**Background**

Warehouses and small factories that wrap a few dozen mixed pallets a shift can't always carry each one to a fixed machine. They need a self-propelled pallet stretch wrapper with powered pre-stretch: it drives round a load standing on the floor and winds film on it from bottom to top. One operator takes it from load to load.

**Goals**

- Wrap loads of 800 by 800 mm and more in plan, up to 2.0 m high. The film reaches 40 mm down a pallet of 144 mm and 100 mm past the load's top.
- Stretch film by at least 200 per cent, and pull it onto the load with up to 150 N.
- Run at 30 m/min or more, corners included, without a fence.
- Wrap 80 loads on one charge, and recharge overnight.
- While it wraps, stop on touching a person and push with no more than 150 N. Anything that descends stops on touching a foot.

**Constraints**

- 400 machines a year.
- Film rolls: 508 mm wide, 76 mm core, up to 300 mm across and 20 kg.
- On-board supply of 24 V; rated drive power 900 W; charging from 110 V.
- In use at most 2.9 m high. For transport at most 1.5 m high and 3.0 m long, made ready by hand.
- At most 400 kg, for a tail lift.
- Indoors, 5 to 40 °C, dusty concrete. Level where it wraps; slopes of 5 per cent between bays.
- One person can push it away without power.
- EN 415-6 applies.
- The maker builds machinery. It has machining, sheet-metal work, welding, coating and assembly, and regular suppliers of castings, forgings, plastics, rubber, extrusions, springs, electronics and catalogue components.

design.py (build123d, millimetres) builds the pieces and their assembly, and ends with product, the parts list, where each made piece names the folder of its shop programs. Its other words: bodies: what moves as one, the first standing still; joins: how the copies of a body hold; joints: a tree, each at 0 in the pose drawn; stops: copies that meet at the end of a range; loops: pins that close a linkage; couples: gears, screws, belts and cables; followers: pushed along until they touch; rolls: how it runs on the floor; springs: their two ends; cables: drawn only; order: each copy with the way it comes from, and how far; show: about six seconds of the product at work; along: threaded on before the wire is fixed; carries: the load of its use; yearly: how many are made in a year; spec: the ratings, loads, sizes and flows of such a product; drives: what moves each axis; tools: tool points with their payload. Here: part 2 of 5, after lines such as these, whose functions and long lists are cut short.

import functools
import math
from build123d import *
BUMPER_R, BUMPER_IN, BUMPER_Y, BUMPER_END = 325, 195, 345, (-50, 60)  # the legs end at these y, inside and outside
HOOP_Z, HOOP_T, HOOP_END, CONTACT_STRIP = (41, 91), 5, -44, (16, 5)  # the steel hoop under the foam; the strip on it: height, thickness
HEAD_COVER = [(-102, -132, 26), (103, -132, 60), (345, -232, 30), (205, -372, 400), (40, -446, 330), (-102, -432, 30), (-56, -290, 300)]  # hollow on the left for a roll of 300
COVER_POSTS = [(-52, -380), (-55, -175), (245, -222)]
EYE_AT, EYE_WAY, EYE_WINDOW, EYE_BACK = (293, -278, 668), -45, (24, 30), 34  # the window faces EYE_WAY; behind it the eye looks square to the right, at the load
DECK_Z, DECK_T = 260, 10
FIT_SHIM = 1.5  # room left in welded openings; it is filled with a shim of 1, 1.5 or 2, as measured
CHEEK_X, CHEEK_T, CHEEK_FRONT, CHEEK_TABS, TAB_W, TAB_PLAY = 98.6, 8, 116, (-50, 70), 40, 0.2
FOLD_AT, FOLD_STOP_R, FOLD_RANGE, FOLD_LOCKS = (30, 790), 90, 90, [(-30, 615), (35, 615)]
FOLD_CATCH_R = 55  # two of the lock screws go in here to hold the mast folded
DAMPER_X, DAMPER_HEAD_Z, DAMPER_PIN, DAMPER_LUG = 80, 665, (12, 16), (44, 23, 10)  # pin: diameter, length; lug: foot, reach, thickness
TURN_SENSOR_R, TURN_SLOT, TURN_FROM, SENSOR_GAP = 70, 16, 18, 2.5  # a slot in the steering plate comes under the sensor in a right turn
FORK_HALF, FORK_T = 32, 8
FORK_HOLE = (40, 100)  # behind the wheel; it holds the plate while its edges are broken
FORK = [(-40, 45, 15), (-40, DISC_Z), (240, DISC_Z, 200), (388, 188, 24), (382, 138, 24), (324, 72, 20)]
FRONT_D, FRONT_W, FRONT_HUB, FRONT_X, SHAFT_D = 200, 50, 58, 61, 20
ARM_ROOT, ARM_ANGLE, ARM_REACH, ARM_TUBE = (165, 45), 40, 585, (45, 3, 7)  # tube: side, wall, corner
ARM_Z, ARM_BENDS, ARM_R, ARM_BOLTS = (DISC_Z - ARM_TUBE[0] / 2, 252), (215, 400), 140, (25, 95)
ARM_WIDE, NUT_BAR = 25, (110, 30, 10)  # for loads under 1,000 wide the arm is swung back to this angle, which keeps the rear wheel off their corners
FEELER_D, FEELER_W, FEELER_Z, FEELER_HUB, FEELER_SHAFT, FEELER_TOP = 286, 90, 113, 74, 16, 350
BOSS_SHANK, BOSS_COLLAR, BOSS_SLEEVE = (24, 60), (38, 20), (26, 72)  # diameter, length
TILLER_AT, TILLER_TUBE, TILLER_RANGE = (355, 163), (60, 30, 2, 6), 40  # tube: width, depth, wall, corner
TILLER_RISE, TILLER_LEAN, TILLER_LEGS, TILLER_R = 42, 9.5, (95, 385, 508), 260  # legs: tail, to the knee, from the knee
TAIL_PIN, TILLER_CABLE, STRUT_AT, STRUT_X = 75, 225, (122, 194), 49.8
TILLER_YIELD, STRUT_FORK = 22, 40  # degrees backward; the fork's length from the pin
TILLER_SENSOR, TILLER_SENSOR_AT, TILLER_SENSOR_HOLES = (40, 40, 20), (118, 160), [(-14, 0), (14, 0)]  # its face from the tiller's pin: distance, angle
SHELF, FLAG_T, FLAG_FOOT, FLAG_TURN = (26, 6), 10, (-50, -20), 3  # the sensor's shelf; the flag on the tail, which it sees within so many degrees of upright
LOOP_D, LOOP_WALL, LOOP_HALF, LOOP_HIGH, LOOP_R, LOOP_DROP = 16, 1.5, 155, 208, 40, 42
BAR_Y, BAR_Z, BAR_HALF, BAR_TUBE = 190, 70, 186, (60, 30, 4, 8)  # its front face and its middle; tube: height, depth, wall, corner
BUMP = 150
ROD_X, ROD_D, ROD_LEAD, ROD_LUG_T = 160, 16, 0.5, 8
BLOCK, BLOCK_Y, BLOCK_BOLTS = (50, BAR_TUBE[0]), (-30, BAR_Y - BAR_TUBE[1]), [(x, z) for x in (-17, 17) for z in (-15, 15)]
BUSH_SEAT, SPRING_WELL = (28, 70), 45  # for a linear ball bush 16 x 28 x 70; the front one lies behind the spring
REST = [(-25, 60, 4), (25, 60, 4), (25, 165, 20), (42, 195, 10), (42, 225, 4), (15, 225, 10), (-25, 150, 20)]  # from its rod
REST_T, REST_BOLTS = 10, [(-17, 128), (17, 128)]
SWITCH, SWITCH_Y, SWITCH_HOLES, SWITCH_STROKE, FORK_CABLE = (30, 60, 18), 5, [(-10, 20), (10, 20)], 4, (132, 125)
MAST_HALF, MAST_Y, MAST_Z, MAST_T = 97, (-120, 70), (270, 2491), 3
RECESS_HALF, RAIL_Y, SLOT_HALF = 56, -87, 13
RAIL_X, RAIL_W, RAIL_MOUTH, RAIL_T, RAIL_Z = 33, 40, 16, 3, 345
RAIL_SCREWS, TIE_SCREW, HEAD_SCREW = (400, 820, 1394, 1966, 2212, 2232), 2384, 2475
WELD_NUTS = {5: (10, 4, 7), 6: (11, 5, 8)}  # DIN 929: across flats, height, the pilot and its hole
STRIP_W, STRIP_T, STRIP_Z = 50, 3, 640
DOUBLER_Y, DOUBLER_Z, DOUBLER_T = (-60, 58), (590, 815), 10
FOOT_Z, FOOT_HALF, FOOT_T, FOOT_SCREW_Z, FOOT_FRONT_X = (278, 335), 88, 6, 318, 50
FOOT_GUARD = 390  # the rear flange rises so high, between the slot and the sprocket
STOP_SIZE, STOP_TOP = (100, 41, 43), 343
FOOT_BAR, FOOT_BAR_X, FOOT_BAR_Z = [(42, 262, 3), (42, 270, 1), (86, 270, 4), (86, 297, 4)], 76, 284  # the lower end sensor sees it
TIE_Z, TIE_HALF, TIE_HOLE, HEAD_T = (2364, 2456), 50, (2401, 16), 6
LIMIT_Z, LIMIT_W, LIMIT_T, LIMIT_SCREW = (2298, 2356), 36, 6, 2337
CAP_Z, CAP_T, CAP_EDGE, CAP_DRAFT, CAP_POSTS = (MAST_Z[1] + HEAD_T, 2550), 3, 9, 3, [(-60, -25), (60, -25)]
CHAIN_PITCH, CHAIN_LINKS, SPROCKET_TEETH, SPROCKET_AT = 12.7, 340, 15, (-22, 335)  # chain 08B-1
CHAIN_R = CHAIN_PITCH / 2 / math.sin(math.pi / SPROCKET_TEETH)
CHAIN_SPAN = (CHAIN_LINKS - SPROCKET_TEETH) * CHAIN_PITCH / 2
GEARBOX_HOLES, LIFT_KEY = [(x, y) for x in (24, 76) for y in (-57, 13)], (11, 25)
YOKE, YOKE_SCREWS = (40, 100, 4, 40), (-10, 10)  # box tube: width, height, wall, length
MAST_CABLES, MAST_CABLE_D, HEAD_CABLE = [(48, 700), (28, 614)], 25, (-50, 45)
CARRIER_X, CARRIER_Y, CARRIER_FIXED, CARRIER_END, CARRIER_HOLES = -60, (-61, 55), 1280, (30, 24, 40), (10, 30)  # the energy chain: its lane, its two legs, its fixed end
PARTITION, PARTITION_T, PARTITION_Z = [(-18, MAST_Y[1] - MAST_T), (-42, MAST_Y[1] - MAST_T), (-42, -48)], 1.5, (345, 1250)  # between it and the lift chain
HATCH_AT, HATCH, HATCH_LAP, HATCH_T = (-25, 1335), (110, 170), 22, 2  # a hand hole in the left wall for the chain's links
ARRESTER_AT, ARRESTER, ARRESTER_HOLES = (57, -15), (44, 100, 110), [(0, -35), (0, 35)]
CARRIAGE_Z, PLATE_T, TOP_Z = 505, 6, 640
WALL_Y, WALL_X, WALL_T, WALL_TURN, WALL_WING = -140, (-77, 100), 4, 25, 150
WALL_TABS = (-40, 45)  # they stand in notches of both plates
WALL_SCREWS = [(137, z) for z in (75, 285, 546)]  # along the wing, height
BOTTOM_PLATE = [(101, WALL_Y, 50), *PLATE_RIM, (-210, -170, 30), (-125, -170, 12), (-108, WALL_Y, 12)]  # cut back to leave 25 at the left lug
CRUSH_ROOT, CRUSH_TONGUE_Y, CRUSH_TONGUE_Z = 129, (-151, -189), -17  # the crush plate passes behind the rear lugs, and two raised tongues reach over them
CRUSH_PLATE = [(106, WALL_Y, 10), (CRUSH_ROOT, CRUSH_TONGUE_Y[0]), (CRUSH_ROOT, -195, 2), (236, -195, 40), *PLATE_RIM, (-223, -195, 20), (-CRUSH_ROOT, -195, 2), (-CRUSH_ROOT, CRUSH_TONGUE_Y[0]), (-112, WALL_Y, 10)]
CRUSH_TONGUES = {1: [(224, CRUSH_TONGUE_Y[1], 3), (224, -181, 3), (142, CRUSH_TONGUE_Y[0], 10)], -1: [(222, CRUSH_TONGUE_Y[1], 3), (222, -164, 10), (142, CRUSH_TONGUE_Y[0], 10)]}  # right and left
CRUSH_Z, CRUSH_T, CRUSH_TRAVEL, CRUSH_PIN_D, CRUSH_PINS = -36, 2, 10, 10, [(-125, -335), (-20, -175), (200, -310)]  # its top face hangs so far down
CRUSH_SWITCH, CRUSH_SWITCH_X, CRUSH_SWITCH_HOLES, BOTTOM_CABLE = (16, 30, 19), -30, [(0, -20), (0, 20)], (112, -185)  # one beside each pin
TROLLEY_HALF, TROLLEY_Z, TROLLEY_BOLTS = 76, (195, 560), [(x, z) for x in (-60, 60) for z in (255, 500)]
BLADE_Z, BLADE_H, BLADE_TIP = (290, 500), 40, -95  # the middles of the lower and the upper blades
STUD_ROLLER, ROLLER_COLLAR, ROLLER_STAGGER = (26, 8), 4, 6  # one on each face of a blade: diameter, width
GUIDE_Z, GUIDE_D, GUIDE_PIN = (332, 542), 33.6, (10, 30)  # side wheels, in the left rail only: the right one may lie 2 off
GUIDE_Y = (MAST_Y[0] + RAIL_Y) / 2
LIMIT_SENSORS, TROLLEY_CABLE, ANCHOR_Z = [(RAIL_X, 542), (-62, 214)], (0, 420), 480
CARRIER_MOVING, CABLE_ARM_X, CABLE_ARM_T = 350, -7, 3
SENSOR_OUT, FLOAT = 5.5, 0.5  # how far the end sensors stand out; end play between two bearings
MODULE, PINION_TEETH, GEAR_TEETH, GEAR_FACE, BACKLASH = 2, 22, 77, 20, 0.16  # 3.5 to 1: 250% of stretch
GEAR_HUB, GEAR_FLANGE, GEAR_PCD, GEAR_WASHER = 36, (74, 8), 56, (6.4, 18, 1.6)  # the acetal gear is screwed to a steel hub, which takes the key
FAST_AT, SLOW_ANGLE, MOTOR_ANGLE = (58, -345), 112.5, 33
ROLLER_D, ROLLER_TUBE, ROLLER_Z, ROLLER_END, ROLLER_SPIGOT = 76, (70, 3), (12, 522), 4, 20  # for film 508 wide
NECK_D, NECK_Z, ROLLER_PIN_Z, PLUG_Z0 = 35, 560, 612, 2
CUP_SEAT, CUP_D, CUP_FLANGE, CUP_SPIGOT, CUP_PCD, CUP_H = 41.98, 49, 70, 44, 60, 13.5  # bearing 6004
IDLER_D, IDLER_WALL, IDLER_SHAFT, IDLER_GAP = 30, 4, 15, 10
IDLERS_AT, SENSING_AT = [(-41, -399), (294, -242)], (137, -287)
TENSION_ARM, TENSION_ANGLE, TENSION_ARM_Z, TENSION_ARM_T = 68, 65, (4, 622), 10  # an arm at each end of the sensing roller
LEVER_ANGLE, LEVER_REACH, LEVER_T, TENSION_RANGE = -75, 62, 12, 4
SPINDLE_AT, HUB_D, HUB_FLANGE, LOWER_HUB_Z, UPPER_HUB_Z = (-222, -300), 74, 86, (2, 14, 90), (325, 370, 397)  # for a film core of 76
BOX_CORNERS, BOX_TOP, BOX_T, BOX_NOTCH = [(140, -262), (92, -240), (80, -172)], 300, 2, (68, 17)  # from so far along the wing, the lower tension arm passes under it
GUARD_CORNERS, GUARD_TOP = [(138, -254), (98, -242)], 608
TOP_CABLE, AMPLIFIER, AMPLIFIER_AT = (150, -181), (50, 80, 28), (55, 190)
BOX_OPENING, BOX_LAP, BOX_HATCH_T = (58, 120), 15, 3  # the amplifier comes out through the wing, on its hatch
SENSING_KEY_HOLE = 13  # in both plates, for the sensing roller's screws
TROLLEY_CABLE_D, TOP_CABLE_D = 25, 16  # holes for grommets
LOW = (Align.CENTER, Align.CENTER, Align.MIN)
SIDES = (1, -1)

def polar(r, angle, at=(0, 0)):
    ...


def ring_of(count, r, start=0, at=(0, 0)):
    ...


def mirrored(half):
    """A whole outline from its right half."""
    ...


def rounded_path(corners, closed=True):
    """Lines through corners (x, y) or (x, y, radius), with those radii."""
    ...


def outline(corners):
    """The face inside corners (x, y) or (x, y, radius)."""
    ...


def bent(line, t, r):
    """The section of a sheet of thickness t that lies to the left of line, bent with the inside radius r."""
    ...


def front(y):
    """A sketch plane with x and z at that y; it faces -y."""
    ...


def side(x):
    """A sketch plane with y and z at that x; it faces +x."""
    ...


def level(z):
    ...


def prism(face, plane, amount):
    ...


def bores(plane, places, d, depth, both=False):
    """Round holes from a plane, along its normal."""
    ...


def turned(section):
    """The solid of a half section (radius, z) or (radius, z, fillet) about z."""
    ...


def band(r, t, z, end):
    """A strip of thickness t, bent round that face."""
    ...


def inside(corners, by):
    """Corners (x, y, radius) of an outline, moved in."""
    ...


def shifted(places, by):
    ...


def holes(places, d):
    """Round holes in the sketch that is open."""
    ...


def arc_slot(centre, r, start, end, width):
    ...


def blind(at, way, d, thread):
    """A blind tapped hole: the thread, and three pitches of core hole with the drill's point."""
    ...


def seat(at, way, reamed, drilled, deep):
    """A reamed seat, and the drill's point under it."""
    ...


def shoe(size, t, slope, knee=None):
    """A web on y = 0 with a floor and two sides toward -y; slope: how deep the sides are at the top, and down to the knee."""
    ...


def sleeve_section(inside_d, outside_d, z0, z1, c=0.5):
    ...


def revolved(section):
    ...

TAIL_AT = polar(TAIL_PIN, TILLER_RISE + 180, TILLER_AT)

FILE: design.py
def make_fork_plate():
    ahead, behind, top = BAR_Y + TAB_PLAY, BLOCK_Y[1] - TAB_PLAY, BAR_Z + BAR_TUBE[0] / 2
    with BuildPart() as plate:
        with BuildSketch(side(-FORK_T / 2)):
            add(outline([*FORK, (ahead, 50, 2), (ahead, top, 6), (behind, top, 6), (behind, FORK[0][1], 2)]))  # with a notch for the bumper's bar
            add(holes([(0, FRONT_D / 2)], SHAFT_D + 0.3) + holes([TILLER_AT, FORK_CABLE], 12.2) + holes([STRUT_AT], 8) + holes([FORK_HOLE], 8.5), mode=Mode.SUBTRACT)
            add(arc_slot(TILLER_AT, TAIL_PIN, TILLER_RISE + 180 + TILLER_YIELD, TILLER_RISE + 180 - TILLER_RANGE, 10.3), mode=Mode.SUBTRACT)
        extrude(amount=FORK_T)
    return plate.part


def make_sensor_shelf():  # welded between the fork plates
    with BuildPart() as shelf:
        with BuildSketch():
            Rectangle(2 * FORK_HALF, SHELF[0])
            add(holes(TILLER_SENSOR_HOLES, 4), mode=Mode.SUBTRACT)
        extrude(amount=-SHELF[1])
    return shelf.part


LEAD_IN = 0.8


def tapped_bar(d, z0, z1, below, above, lead=LEAD_IN):
    """Bright bar along z, with a lead-in at each end, and a thread (size, depth) or None in it."""
    with BuildPart() as bar:
        with Locations((0, 0, z0)):
            Cylinder(d / 2, z1 - z0, align=LOW)
        chamfer(bar.edges().filter_by(GeomType.CIRCLE), lead)
        for z, way, thread in ((z0, 1, below), (z1, -1, above)):
            if thread:
                add(blind((0, 0, z), (0, 0, way), *thread), mode=Mode.SUBTRACT)
    return bar.part


M6_END, M8_END = (6, 16), (8, 20)
FRONT_AXLE_HALF = FRONT_X + FRONT_HUB + 0.5
FEELER_FOOT = FEELER_Z - FEELER_HUB / 2
RODS = [(s * ROD_X, BAR_Z) for s in SIDES]
ROD_LUGS_Y = (BLOCK_Y[0] - ROD_LUG_T, BAR_Y + BUMP)  # their rear faces: the rear pair rests on the blocks, and the front pair ends the stroke on the bar
ROD_LONG = ROD_LUGS_Y[1] + ROD_LUG_T - ROD_LUGS_Y[0] + FLOAT


def make_front_axle():
    return tapped_bar(SHAFT_D, -FRONT_AXLE_HALF, FRONT_AXLE_HALF, M8_END, M8_END)


def make_feeler_shaft():
    return tapped_bar(FEELER_SHAFT, FEELER_FOOT, FEELER_TOP, M8_END, M8_END)


def make_guide_rod():
    return tapped_bar(ROD_D, 0, ROD_LONG, M8_END, M8_END, ROD_LEAD)


def bent_tube(corners, plane, section):
    """A section swept along a flat centre line; the section's x lies in the plane."""
    path = plane * rounded_path(corners, closed=False)
    start, way = plane.from_local_coords(corners[0]), (plane.from_local_coords(corners[1][:2]) - plane.from_local_coords(corners[0])).normalized()
    return Solid.sweep(Plane(origin=start, x_dir=plane.z_dir.cross(way), z_dir=way) * section, path)


def box_section(w, h, wall, r):
    return Face(rounded_path(mirrored([(w / 2, -h / 2, r), (w / 2, h / 2, r)])), [rounded_path(mirrored([(w / 2 - wall, wall - h / 2, r - wall), (w / 2 - wall, h / 2 - wall, r - wall)]))])


ARM_END = ARM_REACH + 32
ARM_PATH = [(0, ARM_Z[0]), (ARM_BENDS[0], ARM_Z[0], ARM_R), (ARM_BENDS[1], ARM_Z[1], ARM_R), (ARM_END, ARM_Z[1])]
BOSS_SECTION = [(FEELER_SHAFT / 2 + 0.015, -BOSS_SHANK[1]), (BOSS_SHANK[0] / 2 - 1.2, -BOSS_SHANK[1]), (BOSS_SHANK[0] / 2, 1.2 - BOSS_SHANK[1]), (BOSS_SHANK[0] / 2, 0), (BOSS_COLLAR[0] / 2, 0), (BOSS_COLLAR[0] / 2, BOSS_COLLAR[1] - 2),
                (BOSS_COLLAR[0] / 2 - 2, BOSS_COLLAR[1]), (BOSS_SLEEVE[0] / 2, BOSS_COLLAR[1]), (BOSS_SLEEVE[0] / 2, BOSS_SLEEVE[1] - 1), (BOSS_SLEEVE[0] / 2 - 1, BOSS_SLEEVE[1]), (FEELER_SHAFT / 2 + 0.015, BOSS_SLEEVE[1])]
BOSS_SCREW_Z = BOSS_COLLAR[1] / 2 - 1


def make_feeler_arm():
    with BuildPart() as arm:
        add(bent_tube(ARM_PATH, Plane.XZ, box_section(ARM_TUBE[0], *ARM_TUBE)))
        add(bores(level(ARM_Z[0]), [(s, 0) for s in ARM_BOLTS], 11, 30), mode=Mode.SUBTRACT)
        add(bores(level(ARM_Z[1]), [(ARM_REACH, 0)], BOSS_SHANK[0] + 0.5, 30, both=True), mode=Mode.SUBTRACT)
    return arm.part


def make_nut_bar():  # it lies in the arm and spreads the screws' pull
    with BuildPart() as bar:
        with BuildSketch():
            with Locations((sum(ARM_BOLTS) / 2, 0)):
                RectangleRounded(*NUT_BAR[:2], 4)
            add(holes([(s, 0) for s in ARM_BOLTS], 10), mode=Mode.SUBTRACT)
        extrude(amount=NUT_BAR[2])
    return bar.part


def make_feeler_boss():
    with BuildPart() as boss:
        add(revolved(BOSS_SECTION))
        add(bores(side(0), [(0, BOSS_SCREW_Z)], 8, BOSS_COLLAR[0]), mode=Mode.SUBTRACT)
    return boss.part


KNEE = polar(TILLER_LEGS[1], TILLER_RISE, TILLER_AT)
TILLER_TOP = polar(TILLER_LEGS[2], 90 + TILLER_LEAN, KNEE)
TILLER_PATH = [polar(TILLER_LEGS[0], TILLER_RISE + 180, TILLER_AT), (*KNEE, TILLER_R), TILLER_TOP]
TILLER_INLET = Plane(origin=(0, *polar(TILLER_CABLE, TILLER_RISE, TILLER_AT)), z_dir=(0, *polar(1, TILLER_RISE + 90)))
LOOP_PATH = [(TILLER_TUBE[0] / 2, LOOP_HIGH / 2), (LOOP_HALF, LOOP_HIGH / 2, LOOP_R), (LOOP_HALF, -LOOP_HIGH / 2, LOOP_R), (TILLER_TUBE[0] / 2, -LOOP_HIGH / 2)]
BUSH_SECTION = sleeve_section(12.1, 16.04, -FORK_HALF + 0.5, FORK_HALF - 0.5)


def on_tiller(along, over):
    """A place so far along the tiller's lower leg from its pin, and so far over its middle."""
    return polar(over, TILLER_RISE + 90, polar(along, TILLER_RISE, TILLER_AT))


def make_tiller():
    with BuildPart() as tiller:
        add(bent_tube(TILLER_PATH, Plane.YZ, box_section(TILLER_TUBE[1], TILLER_TUBE[0], *TILLER_TUBE[2:])))
        add(bores(side(0), [TILLER_AT], 16, 40, both=True) + bores(side(0), [TAIL_AT], 10.1, 40, both=True), mode=Mode.SUBTRACT)
        add(bores(TILLER_INLET, [(0, 0)], 14, 20), mode=Mode.SUBTRACT)
    return tiller.part


def make_tiller_loop():
    with BuildPart() as loop:
        add(bent_tube(LOOP_PATH, Plane.XZ, Face(Wire.make_circle(LOOP_D / 2), [Wire.make_circle(LOOP_D / 2 - LOOP_WALL)])))
    return loop.part


def make_tiller_flag():
    r, angle = TILLER_SENSOR_AT
    with BuildPart() as flag:
        with BuildSketch(side(-FLAG_T / 2)):
            add(outline([*[on_tiller(along, TILLER_TUBE[1] / 2) for along in FLAG_FOOT], *[(*polar(r - SENSOR_GAP, angle - s * FLAG_TURN, TILLER_AT), 1) for s in SIDES]]))
        extrude(amount=FLAG_T)
    return flag.part


def make_tiller_bush():
    return revolved(BUSH_SECTION)


BLOCK_SCREWS = [p for at in RODS for p in shifted(BLOCK_BOLTS, at)]
SPRING_HOLE, KEY_HOLE = 24, 11


def make_bumper_bar():  # the blocks' screws go in through its front wall
    high, deep, wall, corner = BAR_TUBE
    with BuildPart() as bar:
        with BuildSketch(side(0)):
            add(Pos(BAR_Y - deep / 2, BAR_Z) * box_section(deep, high, wall, corner))
        extrude(amount=BAR_HALF, both=True)
        add(bores(front(BAR_Y), RODS, SPRING_HOLE, deep) + bores(front(BAR_Y), BLOCK_SCREWS, KEY_HOLE, deep / 2) + bores(front(BAR_Y), BLOCK_SCREWS, 7, deep), mode=Mode.SUBTRACT)
    return bar.part


def make_bumper_hoop():
    with BuildPart() as hoop:
        add(band(BUMPER_IN, HOOP_T, HOOP_Z, HOOP_END))
    return hoop.part


SWITCH_Z, REST_Z = BAR_Z + BLOCK[1] / 2, BAR_Z - BLOCK[1] / 2 - REST_T


def make_rod_lug():  # the rear ones rise to the switches
    inner, low, top = ROD_X - 18, HOOP_Z[0] + 4, SWITCH_Z + SWITCH[2]
    with BuildPart() as lug:
        with BuildSketch(front(ROD_LUG_T / 2)):
            add(outline([(inner, low, 8), (BUMPER_IN, low), (BUMPER_IN, HOOP_Z[1]), (ROD_X + 15, top, 8), (inner, top, 8)]))
            add(holes(RODS[:1], ROD_D + 0.5), mode=Mode.SUBTRACT)  # the rods float in the lugs, and so don't bind
        extrude(amount=ROD_LUG_T)
    return lug.part


BUSH_BORES = [(BLOCK_Y[0], BUSH_SEAT[1]), (BLOCK_Y[1], BUSH_SEAT[1] + SPRING_WELL)]  # from which end, how deep
REST_THREAD = (8, 12)


def make_guide_block():  # round its rod
    with BuildPart() as block:
        with BuildSketch(front(BLOCK_Y[1])):
            Rectangle(*BLOCK)
            Circle(ROD_D / 2 + 1, mode=Mode.SUBTRACT)
        extrude(amount=BLOCK_Y[1] - BLOCK_Y[0])
        add([b for (y, deep), way in zip(BUSH_BORES, SIDES) for b in bores(front(y), [(0, 0)], BUSH_SEAT[0], -way * deep)], mode=Mode.SUBTRACT)
        chamfer(block.edges().filter_by(GeomType.CIRCLE).filter_by(lambda e: e.radius > ROD_D / 2 + 2 and round(e.arc_center.Y) in BLOCK_Y), ROD_LEAD)
        add([b for x, z in BLOCK_BOLTS for b in blind((x, BLOCK_Y[1], z), (0, -1, 0), *M6_END)], mode=Mode.SUBTRACT)
        add([b for x, y in SWITCH_HOLES for b in blind((x, SWITCH_Y + y, BLOCK[1] / 2), (0, 0, -1), 4, 9)], mode=Mode.SUBTRACT)
        add([b for x, y in REST_BOLTS for b in blind((x, y, -BLOCK[1] / 2), (0, 0, 1), *REST_THREAD)], mode=Mode.SUBTRACT)
    return block.part


def make_hoop_rest():  # screwed under its guide block
    with BuildPart() as rest:
        with BuildSketch(level(-REST_T / 2)):
            add(outline(REST))
            add(holes(REST_BOLTS, 8.5), mode=Mode.SUBTRACT)
        extrude(amount=REST_T)
    return rest.part


SPRING_SEAT = BLOCK_Y[1] - SPRING_WELL  # on the front bush
BUMPER_SPRING = (21.5, 1.6, ROD_LUGS_Y[1] - SPRING_SEAT)  # outside, wire, fitted length; the pair gives 50 N at rest and 130 N at the end


def make_bumper_spring():
    with BuildPart() as spring:
        with BuildSketch():
            Circle(BUMPER_SPRING[0] / 2)
            Circle(BUMPER_SPRING[0] / 2 - BUMPER_SPRING[1], mode=Mode.SUBTRACT)
        extrude(amount=BUMPER_SPRING[2])
    return spring.part


# ---------------------------------------------------------------- mast
FOLD_STOP_AT = polar(FOLD_STOP_R, -90, FOLD_AT)
FOLD_SCREWS = [FOLD_AT, FOLD_STOP_AT, *FOLD_LOCKS, polar(FOLD_CATCH_R, -90, FOLD_AT)]
DAMPER_EYES = [(MAST_Y[1] + DAMPER_LUG[1], z) for z in (DECK_Z + DAMPER_LUG[1], DAMPER_HEAD_Z)]
RAIL_BACK = RAIL_Y + MAST_T
IDLER_Z = SPROCKET_AT[1] + CHAIN_SPAN
TENSION_SCREWS = [(0, SPROCKET_AT[0] + y) for y in YOKE_SCREWS]
FOOT_FRONT = MAST_Y[1] - MAST_T - FIT_SHIM
HATCH_SCREWS = shifted([(a * (HATCH[0] + HATCH_LAP) / 2, b * (HATCH[1] - HATCH_LAP) / 2) for a in SIDES for b in SIDES], HATCH_AT)
CARRIER_SCREWS = [[(CARRIER_X, end + z) for z in CARRIER_HOLES] for end in (CARRIER_MOVING, CARRIER_FIXED)]


def mast_half(s):
    line = [(SLOT_HALF, RAIL_Y), (RECESS_HALF, RAIL_Y), (RECESS_HALF, MAST_Y[0]), (MAST_HALF, MAST_Y[0]), (MAST_HALF, MAST_Y[1]), (0, MAST_Y[1])]
    with BuildPart() as half:
        with BuildSketch(level(MAST_Z[0])):
            add(bent([(s * x, y) for x, y in line[::s]], MAST_T, MAST_T))
        extrude(amount=MAST_Z[1] - MAST_Z[0])
        add(bores(side(s * MAST_HALF), FOLD_SCREWS, 10.2, -s * MAST_T), mode=Mode.SUBTRACT)
        add(bores(front(RAIL_Y), [(s * RAIL_X, z) for z in RAIL_SCREWS], WELD_NUTS[5][2], -MAST_T), mode=Mode.SUBTRACT)
        add(bores(front(RAIL_Y), [(s * RAIL_X, z) for z in (TIE_SCREW, HEAD_SCREW)], 5.5, -MAST_T), mode=Mode.SUBTRACT)
        add(bores(front(RAIL_Y), [(s * RAIL_X, FOOT_SCREW_Z)], 6.6, -MAST_T) + bores(front(MAST_Y[1]), [(s * FOOT_FRONT_X, FOOT_SCREW_Z)], 6.6, MAST_T), mode=Mode.SUBTRACT)
        add(bores(front(MAST_Y[0]), [(s * FOOT_BAR_X, FOOT_BAR_Z)], WELD_NUTS[6][2], -MAST_T), mode=Mode.SUBTRACT)
        if s > 0:
            add(bores(front(MAST_Y[1]), MAST_CABLES, MAST_CABLE_D, MAST_T), mode=Mode.SUBTRACT)
        else:
            add(bores(front(MAST_Y[1]), CARRIER_SCREWS[1], 4.5, MAST_T) + bores(side(-MAST_HALF), HATCH_SCREWS, 4, MAST_T), mode=Mode.SUBTRACT)
            with BuildSketch(side(-MAST_HALF)):
                with Locations(HATCH_AT):
                    RectangleRounded(*HATCH, 20)
            extrude(amount=MAST_T, mode=Mode.SUBTRACT)
    return half.part


def make_mast_right():
    return mast_half(1)


def make_mast_left():
    return mast_half(-1)


def fold_plate(t, hole):
    with BuildPart() as plate:
        with BuildSketch(side(-t / 2)):
            add(outline([(DOUBLER_Y[a], DOUBLER_Z[b], 10) for a, b in ((0, 0), (1, 0), (1, 1), (0, 1))]))
            add(holes(FOLD_SCREWS, hole), mode=Mode.SUBTRACT)
        extrude(amount=t)
    return plate.part


def make_doubler():
    return fold_plate(DOUBLER_T, 10)


def make_fold_shim():  # it turns with the mast, and the cheek slides on it
    return fold_plate(FIT_SHIM, 12.3)


def make_hatch():
    with BuildPart() as hatch:
        with BuildSketch(side(-MAST_HALF - HATCH_T)):
            with Locations(HATCH_AT):
                RectangleRounded(HATCH[0] + 2 * HATCH_LAP, HATCH[1] + HATCH_LAP, 10)
            add(holes(HATCH_SCREWS, 4.5), mode=Mode.SUBTRACT)
        extrude(amount=HATCH_T)
    return hatch.part


def make_partition():
    with BuildPart() as partition:
        with BuildSketch(level(PARTITION_Z[0])):
            add(bent(PARTITION, PARTITION_T, PARTITION_T))
        extrude(amount=PARTITION_Z[1] - PARTITION_Z[0])
    return partition.part


RAIL_DEEP = RAIL_Y - MAST_Y[0]
RAIL_SECTION = mirrored([(RAIL_W / 2, 0), (RAIL_W / 2, -RAIL_DEEP), (RAIL_MOUTH / 2, -RAIL_DEEP), (RAIL_MOUTH / 2, RAIL_T - RAIL_DEEP), (RAIL_W / 2 - RAIL_T, RAIL_T - RAIL_DEEP), (RAIL_W / 2 - RAIL_T, -RAIL_T)])
RAIL_HOLES = [*RAIL_SCREWS, TIE_SCREW, HEAD_SCREW]


def make_rail():
    with BuildPart() as rail:
        with BuildSketch(level(RAIL_Z)):
            add(outline(RAIL_SECTION))
        extrude(amount=MAST_Z[1] - RAIL_Z)
        add(bores(front(0), [(0, z) for z in RAIL_HOLES], 5.5, RAIL_T), mode=Mode.SUBTRACT)
    return rail.part


def make_front_strip():
    with BuildPart() as strip:
        with BuildSketch(level(STRIP_Z)):
            Rectangle(STRIP_W, STRIP_T)
        extrude(amount=MAST_Z[1] - STRIP_Z)
    return strip.part


FOOT_SCREWS = [(s * FOOT_FRONT_X, FOOT_SCREW_Z) for s in SIDES]


def make_mast_foot():
    with BuildPart() as foot:
        with BuildSketch(side(0)):
            add(bent([(RAIL_BACK, FOOT_GUARD), (RAIL_BACK, FOOT_Z[0]), (FOOT_FRONT, FOOT_Z[0]), (FOOT_FRONT, FOOT_Z[1])], FOOT_T, FOOT_T))
        extrude(amount=FOOT_HALF, both=True)
        add(bores(level(FOOT_Z[0]), GEARBOX_HOLES, 6.6, FOOT_T), mode=Mode.SUBTRACT)
        add(bores(front(RAIL_BACK), [(s * RAIL_X, FOOT_SCREW_Z) for s in SIDES], 6, -FOOT_T) + bores(front(FOOT_FRONT), FOOT_SCREWS, 6, FOOT_T), mode=Mode.SUBTRACT)
    return foot.part


def make_foot_shim():
    with BuildPart() as shim:
        with BuildSketch(front(FOOT_FRONT + FIT_SHIM)):
            add(outline(mirrored([(FOOT_FRONT_X + 15, FOOT_Z[0], 4), (FOOT_FRONT_X + 15, FOOT_Z[1], 4)])))
            add(holes(FOOT_SCREWS, 7), mode=Mode.SUBTRACT)
        extrude(amount=FIT_SHIM)
    return shim.part

def make_mast_head():
    top, relief = MAST_Z[1] + HEAD_T, RAIL_BACK + 4 * HEAD_T
    with BuildPart() as head:
        with BuildSketch(level(MAST_Z[1])):
            add(outline(mirrored([(TIE_HALF, relief - 4), (TIE_HALF, relief, 2), (RECESS_HALF, relief, 2), (RECESS_HALF, MAST_Y[0], 2), (MAST_HALF, MAST_Y[0], 6), (MAST_HALF, MAST_Y[1], 6)])))
            add(holes(TENSION_SCREWS + shifted(ARRESTER_HOLES, ARRESTER_AT), 6.6) + holes(CAP_POSTS, 5) + holes([HEAD_CABLE], TOP_CABLE_D), mode=Mode.SUBTRACT)
        extrude(amount=HEAD_T)
        with BuildSketch(side(0)):
            add(bent([(relief - 3, top), (RAIL_BACK, top), (RAIL_BACK, HEAD_SCREW - 15)], HEAD_T, HEAD_T))
        extrude(amount=TIE_HALF, both=True)
        add(bores(front(RAIL_BACK), [(s * RAIL_X, HEAD_SCREW) for s in SIDES], 5, -HEAD_T), mode=Mode.SUBTRACT)
    return head.part


def make_rail_tie():
    with BuildPart() as tie:
        with BuildSketch(front(RAIL_BACK + HEAD_T)):
            add(outline(mirrored([(TIE_HALF, TIE_Z[0], 4), (TIE_HALF, TIE_Z[1], 4)])))
            add(holes([(0, TIE_HOLE[0])], TIE_HOLE[1]) + holes([(s * RAIL_X, TIE_SCREW) for s in SIDES], 5), mode=Mode.SUBTRACT)
        extrude(amount=HEAD_T)
    return tie.part


def make_bottom_stop():
    with BuildPart() as stop:
        add(shoe(STOP_SIZE, MAST_T, STOP_SIZE[1] - 8))
        add(bores(front(0), [(s * RAIL_X, STOP_TOP - FOOT_SCREW_Z) for s in SIDES], 6.6, MAST_T), mode=Mode.SUBTRACT)
        with BuildSketch(front(0)):
            with Locations((0, STOP_TOP - FOOT_SCREW_Z)):
                RectangleRounded(2 * SLOT_HALF, 14, 3)
        extrude(amount=MAST_T, mode=Mode.SUBTRACT)
    return stop.part


def make_foot_bar():
    with BuildPart() as bar:
        with BuildSketch(front(MAST_Y[0])):
            add(outline(mirrored(FOOT_BAR)))
            add(holes([(s * FOOT_BAR_X, FOOT_BAR_Z) for s in SIDES], 6.6), mode=Mode.SUBTRACT)
        extrude(amount=LIMIT_T)
    return bar.part


def make_limit_block():
    with BuildPart() as block:
        with BuildSketch(front(MAST_Y[0])):
            add(outline(mirrored([(LIMIT_W / 2, LIMIT_Z[0], 3), (LIMIT_W / 2, LIMIT_Z[1], 3)])))
            add(holes([(0, LIMIT_SCREW)], 6.6), mode=Mode.SUBTRACT)
        extrude(amount=LIMIT_T)
    return block.part


def make_idler_yoke():
    with BuildPart() as yoke:
        with BuildSketch(front(0)):
            add(box_section(*YOKE[:3], 6))
        extrude(amount=YOKE[3] / 2, both=True)
        add(bores(side(0), [(0, 0)], 10.5, YOKE[0], both=True) + bores(level(YOKE[1] / 2), [(0, y) for y in YOKE_SCREWS], 6.6, -YOKE[2]), mode=Mode.SUBTRACT)
    return yoke.part


# ---------------------------------------------------------------- carriage
CENTRES = MODULE * (PINION_TEETH + GEAR_TEETH) / 2
SLOW_AT = polar(CENTRES, SLOW_ANGLE, FAST_AT)
MOTOR_AT = polar(CENTRES, MOTOR_ANGLE, SLOW_AT)
TENSION_AT = polar(TENSION_ARM, TENSION_ANGLE, SENSING_AT)
TOP_FACE = TOP_Z + PLATE_T
TROLLEY_Y = WALL_Y + PLATE_T
WING = Plane(origin=(WALL_X[1], WALL_Y, 0), x_dir=(*polar(1, -WALL_TURN), 0), z_dir=(*polar(1, -90 - WALL_TURN), 0))  # x along the wall's wing, y up, z inward
CELL = Pos(*TENSION_AT, TOP_FACE) * Rot(0, 0, LEVER_ANGLE) * Pos(LEVER_REACH - 8, 0)
EYE_FOOT = Pos(EYE_AT[0] - EYE_BACK, EYE_AT[1], TOP_FACE)
CELL_HOLES, EYE_HOLES, AMPLIFIER_HOLES = [(0, -14), (0, 14)], [(-9, 0), (9, 0)], [(0, -48), (0, 48)]
BOX_HATCH_HOLES = [(a * 20, b * (BOX_OPENING[1] / 2 + 8)) for a in SIDES for b in SIDES]
GUIDE_HOLES = [(-RAIL_X, z) for z in GUIDE_Z]
CRUSH_SWITCHES = shifted(CRUSH_PINS, (CRUSH_SWITCH_X, 0))
CRUSH_SWITCH_SCREWS = [p for at in CRUSH_SWITCHES for p in shifted(CRUSH_SWITCH_HOLES, at)]


def on_wing(along, depth):
    return tuple(WING.from_local_coords((along, 0, depth)))[:2]


def under(place, points):
    return [tuple((place * Pos(*p)).position)[:2] for p in points]


def cup_bolts(at, flipped=False):
    return ring_of(3, CUP_PCD / 2, 30 + 60 * flipped, at)


def make_carriage_wall():
    with BuildPart() as wall:
        with BuildSketch():
            add(bent([on_wing(WALL_WING, 0), (WALL_X[1], WALL_Y), (WALL_X[0], WALL_Y)], WALL_T, WALL_T))
        extrude(amount=TOP_Z)
        with Locations(*[(x, WALL_Y - WALL_T / 2, TOP_Z / 2) for x in WALL_TABS]):
            Box(TAB_W, WALL_T, TOP_Z + 2 * (PLATE_T - 1))
        add(bores(front(WALL_Y), TROLLEY_BOLTS, 6.6, WALL_T) + bores(front(WALL_Y), LIMIT_SENSORS + GUIDE_HOLES, 14, WALL_T) + bores(front(WALL_Y), [TROLLEY_CABLE], TROLLEY_CABLE_D, WALL_T), mode=Mode.SUBTRACT)
        add(bores(WING, WALL_SCREWS, 5.5, WALL_T) + bores(WING, shifted(BOX_HATCH_HOLES, AMPLIFIER_AT), 4, WALL_T), mode=Mode.SUBTRACT)
        with BuildSketch(WING):
            with Locations(AMPLIFIER_AT):
                RectangleRounded(*BOX_OPENING, 5)
        extrude(amount=WALL_T, mode=Mode.SUBTRACT)
    return wall.part


def make_box_hatch():  # it carries the amplifier
    with BuildPart() as hatch:
        with BuildSketch():
            RectangleRounded(*(size + 2 * BOX_LAP for size in BOX_OPENING), 10)
            add(holes(BOX_HATCH_HOLES, 4.5) + holes(AMPLIFIER_HOLES, 4), mode=Mode.SUBTRACT)
        extrude(amount=-BOX_HATCH_T)
    return hatch.part


def wall_notches():
    """For the wall's tabs; the plates are welded on with bars through their bearing holes."""
    return [outline(shifted(mirrored([((TAB_W + TAB_PLAY) / 2, y) for y in (-WALL_T - TAB_PLAY / 2, 1)]), (x, WALL_Y))) for x in WALL_TABS]


def make_bottom_plate():
    cups = [FAST_AT, SLOW_AT, TENSION_AT, SPINDLE_AT]
    with BuildPart() as plate:
        with BuildSketch(level(-PLATE_T)):
            add(outline(BOTTOM_PLATE))
            add(wall_notches() + holes(cups, CUP_SPIGOT + 0.2) + holes(IDLERS_AT, 6.6) + holes([SENSING_AT], SENSING_KEY_HOLE), mode=Mode.SUBTRACT)
            add(holes([p for at in cups for p in cup_bolts(at, True)] + cup_bolts(SPINDLE_AT), 5), mode=Mode.SUBTRACT)
            add(holes(CRUSH_PINS, CRUSH_PIN_D + 0.6) + holes(CRUSH_SWITCH_SCREWS, 4) + holes([BOTTOM_CABLE], TOP_CABLE_D), mode=Mode.SUBTRACT)
        extrude(amount=PLATE_T)
    return plate.part


def make_crush_plate():  # it hangs under the whole carriage; 15 N anywhere lifts it onto a switch
    low, high, riser = CRUSH_Z - CRUSH_T, CRUSH_TONGUE_Z - CRUSH_T, CRUSH_ROOT + 3 * CRUSH_T
    with BuildPart() as plate:
        with BuildSketch(level(low)):
            add(outline(CRUSH_PLATE))
            add(holes(CRUSH_PINS, 5.5) + [hole for at, d in CRUSH_OPENINGS for hole in holes([at], d)], mode=Mode.SUBTRACT)
        extrude(amount=CRUSH_T)
        for s, tip in CRUSH_TONGUES.items():
            step = bent([(s * x, z) for x, z in ((CRUSH_ROOT, low), (riser, low), (riser, high), (tip[0][0], high))][::s], CRUSH_T, CRUSH_T)
            rim = outline([(s * x, *rest) for x, *rest in [*[(CRUSH_ROOT, y) for y in CRUSH_TONGUE_Y], *tip]])
            add(prism(step, front(WALL_Y), 60) & prism(rim, level(low), -low))
    return plate.part


CRUSH_PIN_SECTION = [(0, CRUSH_Z), (CRUSH_PIN_D / 2 - 0.5, CRUSH_Z), (CRUSH_PIN_D / 2, CRUSH_Z + 0.5), (CRUSH_PIN_D / 2, 0), (7.5, 0), (7.5, 2), (7, 2.5), (0, 2.5)]


def make_crush_pin():
    with BuildPart() as pin:
        add(revolved(CRUSH_PIN_SECTION))
        add(blind((0, 0, CRUSH_Z), (0, 0, 1), 5, 12), mode=Mode.SUBTRACT)
    return pin.part


def make_top_plate():
    with BuildPart() as plate:
        with BuildSketch(level(TOP_Z)):
            add(outline(inside(HEAD_COVER, HEAD_COVER[0][1] - WALL_Y)))
            add(wall_notches() + holes([FAST_AT, SLOW_AT, MOTOR_AT, TENSION_AT], CUP_SPIGOT + 0.2) + holes(IDLERS_AT, 6.6) + holes([TOP_CABLE], TOP_CABLE_D), mode=Mode.SUBTRACT)
            add(holes([p for at in (FAST_AT, SLOW_AT, TENSION_AT) for p in cup_bolts(at)] + COVER_POSTS, 5) + holes([SENSING_AT], SENSING_KEY_HOLE), mode=Mode.SUBTRACT)
            add(holes(cup_bolts(MOTOR_AT), 6.6) + holes(under(CELL, CELL_HOLES) + under(EYE_FOOT, EYE_HOLES), 4.5), mode=Mode.SUBTRACT)
        extrude(amount=PLATE_T)
    return plate.part


BOX_LINE = [on_wing(WALL_WING - 2, WALL_T), on_wing(WALL_WING - 30, WALL_T), on_wing(WALL_WING - 30, 52), *BOX_CORNERS]
GUARD_LINE = [*BOX_LINE[:2], on_wing(WALL_WING - 30, 46), *GUARD_CORNERS]


def make_junction_box():
    with BuildPart() as box:
        with BuildSketch(level(1)):
            add(bent(BOX_LINE, BOX_T, BOX_T))
        extrude(amount=BOX_TOP - 1)
        with Locations(WING.location * Pos(BOX_NOTCH[0], 0)):
            Box(WALL_WING, BOX_NOTCH[1], WALL_WING, align=Align.MIN, mode=Mode.SUBTRACT)
        add(bores(WING, WALL_SCREWS[:2], WELD_NUTS[5][2], 8), mode=Mode.SUBTRACT)
    return box.part


def make_motor_guard():
    with BuildPart() as guard:
        with BuildSketch(level(BOX_TOP + BOX_T)):
            add(bent(GUARD_LINE, BOX_T, BOX_T))
        extrude(amount=GUARD_TOP - BOX_TOP - BOX_T)
        add(bores(WING, WALL_SCREWS[2:], WELD_NUTS[5][2], 8), mode=Mode.SUBTRACT)
    return guard.part


def make_junction_box_lid():
    with BuildPart() as lid:
        with BuildSketch(level(BOX_TOP)):
            add(outline([(*on_wing(WALL_WING - 28, WALL_T + 1), 2), (*on_wing(WALL_WING - 28, 53), 3), *[(x - 1, y - 2, 3) for x, y in BOX_CORNERS], (BOX_CORNERS[-1][0] - 1, WALL_Y - WALL_T - 1, 2), (*on_wing(-1, WALL_T + 1), 20)]))
            with Locations(polar(30, 90 - WALL_TURN, TENSION_AT)):
                SlotCenterToCenter(60, SHAFT_D + 5, rotation=90 - WALL_TURN, mode=Mode.SUBTRACT)  # for the tension shaft and the cables
        extrude(amount=BOX_T)
    return lid.part


def make_trolley_plate():
    with BuildPart() as plate:
        with BuildSketch(front(TROLLEY_Y)):
            add(outline(mirrored([(TROLLEY_HALF, z, 8) for z in TROLLEY_Z])))
            add(holes(TROLLEY_BOLTS, 6) + holes(GUIDE_HOLES, 8) + holes(LIMIT_SENSORS, 12) + holes([TROLLEY_CABLE], TROLLEY_CABLE_D), mode=Mode.SUBTRACT)
        extrude(amount=PLATE_T)
    return plate.part


def make_trolley_blade():
    low, high = -BLADE_H / 2, BLADE_H / 2
    with BuildPart() as blade:
        with BuildSketch(side(-PLATE_T / 2)):
            add(outline([(TROLLEY_Y, low), (BLADE_TIP, low, 4), (BLADE_TIP, high, 4), (TROLLEY_Y, high)]))
            add(holes([(GUIDE_Y, s * ROLLER_STAGGER) for s in SIDES], 6), mode=Mode.SUBTRACT)
        extrude(amount=PLATE_T)
    return blade.part


CABLE_ARM_Y = CARRIER_Y[0] - CARRIER_END[1] / 2


def make_cable_arm():  # it reaches through the slot and carries the energy chain's end
    with BuildPart() as arm:
        with BuildSketch(level(CARRIER_MOVING)):
            add(bent([(CABLE_ARM_X, TROLLEY_Y), (CABLE_ARM_X, CABLE_ARM_Y), (CARRIER_X - CARRIER_END[0] / 2, CABLE_ARM_Y)], CABLE_ARM_T, CABLE_ARM_T))
        extrude(amount=CARRIER_END[2])
        add(bores(front(CABLE_ARM_Y), CARRIER_SCREWS[0], 4.5, CABLE_ARM_T), mode=Mode.SUBTRACT)
    return arm.part


RUN_Y = SPROCKET_AT[0] - CHAIN_R
ANCHOR_MIDDLE = SPROCKET_AT[1] + CHAIN_PITCH * round((CARRIAGE_Z + ANCHOR_Z - SPROCKET_AT[1]) / CHAIN_PITCH) - CARRIAGE_Z
ANCHOR_PINS, ANCHOR_EYE = [(RUN_Y, ANCHOR_MIDDLE + 2 * s * CHAIN_PITCH) for s in SIDES], (RUN_Y - 18, ANCHOR_MIDDLE + 20)


def make_chain_anchor():  # a connecting link pins each end of the chain to it, and the arrester's wire is made fast in its eye
    half, tip = 2 * CHAIN_PITCH + 7.5, RUN_Y + 9
    with BuildPart() as anchor:
        with BuildSketch(side(-PLATE_T / 2)):
            add(outline([(TROLLEY_Y, ANCHOR_MIDDLE - half), (tip, ANCHOR_MIDDLE - half, 1), (tip, ANCHOR_MIDDLE + half, 1), (TROLLEY_Y, ANCHOR_MIDDLE + half)]))
            add(holes(ANCHOR_PINS, 4.6) + holes([ANCHOR_EYE], 8), mode=Mode.SUBTRACT)
        extrude(amount=PLATE_T)
    return anchor.part


GUIDE_LIP, GUIDE_TOP = MAST_Y[0] + RAIL_T + 1 - TROLLEY_Y, GUIDE_PIN[1] - 0.2  # from the trolley plate: the tread begins behind the rail's lips
GUIDE_SECTION = [(5.05, 0.2), (6.5, 0.2), (7, 0.7), (7, GUIDE_LIP), (GUIDE_D / 2 - 0.5, GUIDE_LIP), (GUIDE_D / 2, GUIDE_LIP + 0.5), (GUIDE_D / 2, GUIDE_TOP - 0.5), (GUIDE_D / 2 - 0.5, GUIDE_TOP), (5.05, GUIDE_TOP)]
CUP_SECTION = [(18, -2.5), (CUP_SPIGOT / 2 - 0.5, -2.5), (CUP_SPIGOT / 2, -2), (CUP_SPIGOT / 2, 0), (CUP_FLANGE / 2, 0), (CUP_FLANGE / 2, 4.5), (CUP_FLANGE / 2 - 0.5, 5), (CUP_D / 2, 5), (CUP_D / 2, CUP_H),
               (CUP_SEAT / 2 + 0.5, CUP_H), (CUP_SEAT / 2, CUP_H - 0.5), (CUP_SEAT / 2, CUP_H - 12), (18, CUP_H - 12)]
ROLLER_SEAT = (64.5, ROLLER_SPIGOT + 2)  # bored in each end of the tube: diameter, depth
SPIGOT_R = ROLLER_SEAT[0] / 2 - 0.03  # bonded into the tube
PLUG_TOP, CONE_TOP = ROLLER_Z[0] + ROLLER_SPIGOT, TOP_Z - ROLLER_END
PLUG_SECTION = [(SHAFT_D / 2 + LEAD_IN, PLUG_Z0), (ROLLER_D / 2 - 1, PLUG_Z0), (ROLLER_D / 2, PLUG_Z0 + 1), (ROLLER_D / 2, ROLLER_Z[0]), (SPIGOT_R, ROLLER_Z[0]), (SPIGOT_R, PLUG_TOP - 1),
                (SPIGOT_R - 1, PLUG_TOP), (SHAFT_D / 2, PLUG_TOP), (SHAFT_D / 2, PLUG_Z0 + LEAD_IN)]
CONE_SECTION = [(SHAFT_D / 2, ROLLER_Z[1] - ROLLER_SPIGOT), (SPIGOT_R - 1, ROLLER_Z[1] - ROLLER_SPIGOT), (SPIGOT_R, ROLLER_Z[1] - ROLLER_SPIGOT + 1), (SPIGOT_R, ROLLER_Z[1]), (ROLLER_D / 2, ROLLER_Z[1]),
                (ROLLER_D / 2, ROLLER_Z[1] + 3), (NECK_D / 2, NECK_Z), (NECK_D / 2, CONE_TOP - 1), (NECK_D / 2 - 1, CONE_TOP), (SHAFT_D / 2 + LEAD_IN, CONE_TOP), (SHAFT_D / 2, CONE_TOP - LEAD_IN)]
ABOVE, BELOW = TOP_FACE + CUP_H, -PLATE_T - CUP_H  # the outer faces of the bearings over the top plate and under the bottom plate
COLLAR_D, COLLAR_T, SLIP = 27, 3, 0.05  # SLIP comes off a shaft where it slides into a reamed bore
GEAR_Z = ABOVE + COLLAR_T
GEAR_TOP = GEAR_Z + GEAR_FACE
GEAR_KEY = (GEAR_Z + GEAR_FACE / 2, 16)  # middle, length
SHIM, PIN_D = 2, 4
LEVER_LOW, ARM_PINS, PLUG_PIN_Z = ABOVE + SHIM, [z + TENSION_ARM_T / 2 for z in TENSION_ARM_Z], (PLUG_Z0 + ROLLER_Z[0]) / 2
SENSING_ENDS = (TENSION_ARM_Z[0] + TENSION_ARM_T, TENSION_ARM_Z[1])
TUBE_Z, SENSING_Z = (IDLER_GAP, TOP_Z - IDLER_GAP - FLOAT), (SENSING_ENDS[0] + SHIM, SENSING_ENDS[1] - SHIM - FLOAT)
ROLLER_FOOT = BELOW - FLOAT
# The roll's brake: a disc slides on a flat of the spindle, and a wave spring presses its felt on the lower bearing cup with 200 N. That gives 1.3 N m,
# which stops a full roll as fast as the machine stops. Wear of 0.5 costs a tenth of it, and the screw takes up 2.
DRAG_D, DRAG_T, FELT_BORE, FELT_T, FELT_SQUEEZE = 50, 3, 37, 3, 0.5
DRAG_SPRING, DRAG_WASHER, DRAG_FLAT = (22, 28, 5), (8.4, 30, 1.5), (8, 7)  # bore, outside, height; the flat from the axis, and its length
CRUSH_OPENINGS = [(TENSION_AT, 20), (SPINDLE_AT, DRAG_WASHER[1] + 4)]  # the crush plate clears both shafts' end screws
DRAG_Z = BELOW - FELT_T + FELT_SQUEEZE
SPINDLE_FOOT = DRAG_Z - DRAG_T - 2
# Each roller turns on two short journals. They are pressed into their bearings over the last 12, up to their collars; then they slide into the roller with their cups, and are pinned.
JOURNAL, JOURNAL_FOOT = (SHAFT_D - SLIP) / 2, ROLLER_PIN_Z - 14
ROLLER_SHAFT_SECTION = [(0, JOURNAL_FOOT), (JOURNAL - 1, JOURNAL_FOOT), (JOURNAL, JOURNAL_FOOT + 1), (JOURNAL, ABOVE - 13), (SHAFT_D / 2, ABOVE - 12), (SHAFT_D / 2, ABOVE), (COLLAR_D / 2, ABOVE), (COLLAR_D / 2, GEAR_Z),
                        (SHAFT_D / 2, GEAR_Z), (SHAFT_D / 2, GEAR_TOP - LEAD_IN), (SHAFT_D / 2 - LEAD_IN, GEAR_TOP), (0, GEAR_TOP)]
ROLLER_STUB_SECTION = [(0, ROLLER_FOOT - 4), (COLLAR_D / 2 - 0.5, ROLLER_FOOT - 4), (COLLAR_D / 2, ROLLER_FOOT - 3.5), (COLLAR_D / 2, ROLLER_FOOT), (SHAFT_D / 2, ROLLER_FOOT), (SHAFT_D / 2, BELOW + 12), (JOURNAL, BELOW + 13),
                       (JOURNAL, PLUG_TOP - 3), (JOURNAL - 1, PLUG_TOP - 2), (0, PLUG_TOP - 2)]
HUB_PINS = (LOWER_HUB_Z[2] - 25, UPPER_HUB_Z[0] + 22)
LOWER_HUB_SECTION = [(36, LOWER_HUB_Z[0]), (HUB_FLANGE / 2, LOWER_HUB_Z[0]), (HUB_FLANGE / 2, LOWER_HUB_Z[1]), (HUB_D / 2, LOWER_HUB_Z[1]), (HUB_D / 2, LOWER_HUB_Z[2] - 8), (HUB_D / 2 - 5, LOWER_HUB_Z[2]),
                     (SHAFT_D / 2, LOWER_HUB_Z[2]), (SHAFT_D / 2, CUP_H + SHIM), (26, CUP_H + SHIM), (26, 11), (36, 11)]
UPPER_HUB_SECTION = [(SHAFT_D / 2, UPPER_HUB_Z[0]), (HUB_D / 2 - 3, UPPER_HUB_Z[0]), (HUB_D / 2, UPPER_HUB_Z[0] + 3), (HUB_D / 2, UPPER_HUB_Z[1]), (23, UPPER_HUB_Z[2]), (SHAFT_D / 2, UPPER_HUB_Z[2])]


def make_guide_wheel():
    return revolved(GUIDE_SECTION)


def make_bearing_cup():
    with BuildPart() as cup:
        add(revolved(CUP_SECTION))
        add(bores(Plane.XY, cup_bolts((0, 0)), 5.5, 5), mode=Mode.SUBTRACT)
    return cup.part


def tube(d, wall, z0, z1):
    with BuildPart() as tube:
        with BuildSketch(level(z0)):
            Circle(d / 2)
            Circle(d / 2 - wall, mode=Mode.SUBTRACT)
        extrude(amount=z1 - z0)
    return tube.part


def pinned(shape, *heights):
    """With cross holes along y for spring pins."""
    with BuildPart() as piece:
        add(shape)
        add(bores(front(0), [(0, z) for z in heights], PIN_D, 50, both=True), mode=Mode.SUBTRACT)
    return piece.part


def key_seat(middle, length):
    """The room of a key 6 x 6 (DIN 6885) on the +x side of a shaft of 20."""
    return prism(outline(mirrored([(3, middle - length / 2, 3), (3, middle + length / 2, 3)])), side(SHAFT_D / 2 - 3.5), 6)


def make_roller_tube():
    with BuildPart() as core:
        add(tube(*ROLLER_TUBE, *ROLLER_Z))
        add([b for z, way in zip(ROLLER_Z, SIDES) for b in bores(level(z), [(0, 0)], ROLLER_SEAT[0], way * ROLLER_SEAT[1])], mode=Mode.SUBTRACT)
    return core.part


def make_roller_sleeve():  # vulcanised onto the tube, and moulded true to its bored ends instead of ground
    return tube(ROLLER_D, (ROLLER_D - ROLLER_TUBE[0]) / 2, *ROLLER_Z)


def make_roller_plug():
    return pinned(revolved(PLUG_SECTION), PLUG_PIN_Z)


def make_roller_cone():
    return pinned(revolved(CONE_SECTION), ROLLER_PIN_Z)


def make_roller_shaft():
    with BuildPart() as shaft:
        add(pinned(revolved(ROLLER_SHAFT_SECTION), ROLLER_PIN_Z))
        add([key_seat(*GEAR_KEY), *blind((0, 0, GEAR_TOP), (0, 0, -1), *M8_END)], mode=Mode.SUBTRACT)
    return shaft.part


def make_roller_stub():
    return pinned(revolved(ROLLER_STUB_SECTION), PLUG_PIN_Z)


KEYED_BORE = [(SHAFT_D / 2, GEAR_FACE), (SHAFT_D / 2, LEAD_IN)]
HUB_SEAT, FLANGE_SEAT = GEAR_HUB / 2 + 0.05, GEAR_FLANGE[0] / 2 + 0.5
PINION_TIP, GEAR_TIP = (MODULE * (teeth + 2) / 2 for teeth in (PINION_TEETH, GEAR_TEETH))
PINION_SECTION = [(SHAFT_D / 2 + LEAD_IN, 0), (PINION_TIP, 0), (PINION_TIP, GEAR_FACE), *KEYED_BORE]
GEAR_SECTION = [(FLANGE_SEAT, 0), (GEAR_TIP, 0), (GEAR_TIP, GEAR_FACE), (HUB_SEAT, GEAR_FACE), (HUB_SEAT, GEAR_FLANGE[1]), (FLANGE_SEAT, GEAR_FLANGE[1])]
GEAR_HUB_SECTION = [(SHAFT_D / 2 + LEAD_IN, 0), (GEAR_FLANGE[0] / 2, 0), (GEAR_FLANGE[0] / 2, GEAR_FLANGE[1]), (GEAR_HUB / 2, GEAR_FLANGE[1]), (GEAR_HUB / 2, GEAR_FACE - LEAD_IN), (GEAR_HUB / 2 - LEAD_IN, GEAR_FACE), *KEYED_BORE]
GEAR_BOLTS = ring_of(4, GEAR_PCD / 2, 45)


def keyway_room():
    """A keyway to DIN 6885 on the +x side of a bore of 20."""
    return prism(outline([(0, -3), (12.8, -3), (12.8, 3), (0, 3)]), Plane.XY, GEAR_FACE)


def spur_gear(teeth, section):
    """A turned blank with involute teeth of 20 degrees, one on +x."""
    pitch, pressure = MODULE * teeth / 2, math.radians(20)
    base, root, tip = pitch * math.cos(pressure), pitch - 1.25 * MODULE, pitch + MODULE
    involute = lambda r: math.tan(a := math.acos(min(base / r, 1))) - a
    half = lambda r: math.degrees((math.pi * MODULE / 2 - BACKLASH) / 2 / pitch + involute(pitch) - involute(r))
    foot, edges = max(base, root + 0.3 * MODULE), []
    for k in range(teeth):
        at = 360 * k / teeth
        flanks = [[polar(r, at + s * half(r)) for r in (foot, (foot + tip) / 2, tip)] for s in (-1, 1)]
        roots = [polar(root, at + a) for a in (-half(foot) - 0.5 * math.degrees(0.5 / root), half(foot) + 0.5 * math.degrees(0.5 / root), 360 / teeth - half(foot) - 0.5 * math.degrees(0.5 / root))]
        edges += [Edge.make_line(roots[0], flanks[0][0]), Edge.make_three_point_arc(*flanks[0]), Edge.make_three_point_arc(flanks[0][2], polar(tip, at), flanks[1][2]),
                  Edge.make_three_point_arc(*flanks[1][::-1]), Edge.make_line(flanks[1][0], roots[1]), Edge.make_line(roots[1], roots[2])]
    with BuildPart() as gear:
        with BuildSketch():
            add(Face(Wire(edges)))
        extrude(amount=GEAR_FACE)
        add(turned([(0, 0), (0, GEAR_FACE), *section[3:], section[0]]), mode=Mode.SUBTRACT)
    return gear.part


def make_pinion():
    with BuildPart() as pinion:
        add(spur_gear(PINION_TEETH, PINION_SECTION))
        add(keyway_room(), mode=Mode.SUBTRACT)
    return pinion.part


def make_stretch_gear():
    with BuildPart() as gear:
        add(spur_gear(GEAR_TEETH, GEAR_SECTION))
        add(bores(Plane.XY, GEAR_BOLTS, 6.2, GEAR_FACE), mode=Mode.SUBTRACT)
    return gear.part


def make_gear_hub():
    with BuildPart() as hub:
        add(revolved(GEAR_HUB_SECTION))
        add([keyway_room(), *bores(Plane.XY, GEAR_BOLTS, 6, GEAR_FLANGE[1])], mode=Mode.SUBTRACT)
    return hub.part


IDLER_SEAT = (23.99, 23.5, 5)  # for a bearing 6802: reamed, drilled, depth


def idler_tube(z0, z1):
    with BuildPart() as idler:
        add(tube(IDLER_D, IDLER_WALL, z0, z1))
        add([seat((0, 0, z), (0, 0, way), *IDLER_SEAT) for z, way in ((z0, 1), (z1, -1))], mode=Mode.SUBTRACT)
    return idler.part


def make_idler_tube():
    return idler_tube(*TUBE_Z)


def make_sensing_tube():
    return idler_tube(*SENSING_Z)


def make_idler_shaft():
    return tapped_bar(IDLER_SHAFT, 0, TOP_Z, M6_END, M6_END)


def make_sensing_shaft():
    return tapped_bar(IDLER_SHAFT, *SENSING_ENDS, M6_END, M6_END)


def make_tension_shaft():  # it runs in both plates, and ties the two arms together
    with BuildPart() as shaft:
        add(pinned(tapped_bar(SHAFT_D, ROLLER_FOOT, LEVER_LOW + LEVER_T, M8_END, None), *ARM_PINS))
        add(bores(Plane(Rot(0, 0, LEVER_ANGLE - TENSION_ANGLE) * Plane.XZ.location), [(0, LEVER_LOW + LEVER_T / 2)], PIN_D, SHAFT_D, both=True), mode=Mode.SUBTRACT)
    return shaft.part


ARM_W = 32


def make_tension_arm():
    with BuildPart() as arm:
        with BuildSketch():
            with Locations((-TENSION_ARM / 2, 0)):
                SlotCenterToCenter(TENSION_ARM, ARM_W)
            add(holes([(0, 0)], SHAFT_D) + holes([(-TENSION_ARM, 0)], 6.6), mode=Mode.SUBTRACT)
        extrude(amount=TENSION_ARM_T)
    return pinned(arm.part, TENSION_ARM_T / 2)


def make_tension_lever():
    with BuildPart() as lever:
        with BuildSketch():
            add(outline([(-18, -18, 15), (12, -18, 10), (30, -6, 10), (LEVER_REACH, -6), (LEVER_REACH, 6), (30, 6, 10), (12, 18, 10), (-18, 18, 15)]))
            add(holes([(0, 0)], SHAFT_D), mode=Mode.SUBTRACT)
        extrude(amount=LEVER_T)
    return pinned(lever.part, LEVER_T / 2)


def make_spindle_rod():
    with BuildPart() as spindle:
        add(pinned(tapped_bar(SHAFT_D, SPINDLE_FOOT, UPPER_HUB_Z[2], M8_END, None), *HUB_PINS))
        with Locations((DRAG_FLAT[0], -SHAFT_D / 2, SPINDLE_FOOT)):
            Box(SHAFT_D, SHAFT_D, DRAG_FLAT[1], align=Align.MIN, mode=Mode.SUBTRACT)
    return spindle.part


def make_lower_hub():
    return pinned(revolved(LOWER_HUB_SECTION), HUB_PINS[0])


def make_upper_hub():
    return pinned(revolved(UPPER_HUB_SECTION), HUB_PINS[1])


def make_drag_disc():
    with BuildPart() as disc:
        with BuildSketch():
            Circle(DRAG_D / 2)
            with BuildSketch(mode=Mode.SUBTRACT):
                Circle(SHAFT_D / 2 + 0.15)
                split(bisect_by=side(DRAG_FLAT[0] + 0.15), keep=Keep.BOTTOM)
        extrude(amount=DRAG_T)
    return disc.part


def make_drag_felt():
    return tube(DRAG_D, (DRAG_D - FELT_BORE) / 2, 0, FELT_T)


# ---------------------------------------------------------------- bought parts, to their catalogue sizes
def block(x, y, z):
    return Solid.make_box(x[1] - x[0], y[1] - y[0], z[1] - z[0], Plane((x[0], y[0], z[0])))


def slab(w, d, z0, z1, r=2):
    return prism(outline(mirrored([(w / 2, -d / 2, r), (w / 2, d / 2, r)])), level(z0), z1 - z0)


def rod(d, z0, z1, at=(0, 0)):
    return Solid.make_cylinder(d / 2, z1 - z0, Plane((*at, z0)))


def hexagon(af, z0, z1):
    return prism(outline(ring_of(6, af / math.sqrt(3))), level(z0), z1 - z0)


def unit(*solids, less=()):
    with BuildPart() as unit:
        for solid in solids:
            add(solid)
        for solid in less:
            add(solid, mode=Mode.SUBTRACT)
    return unit.part


def ring(bore, d, high):
    return tube(d, (d - bore) / 2, 0, high)
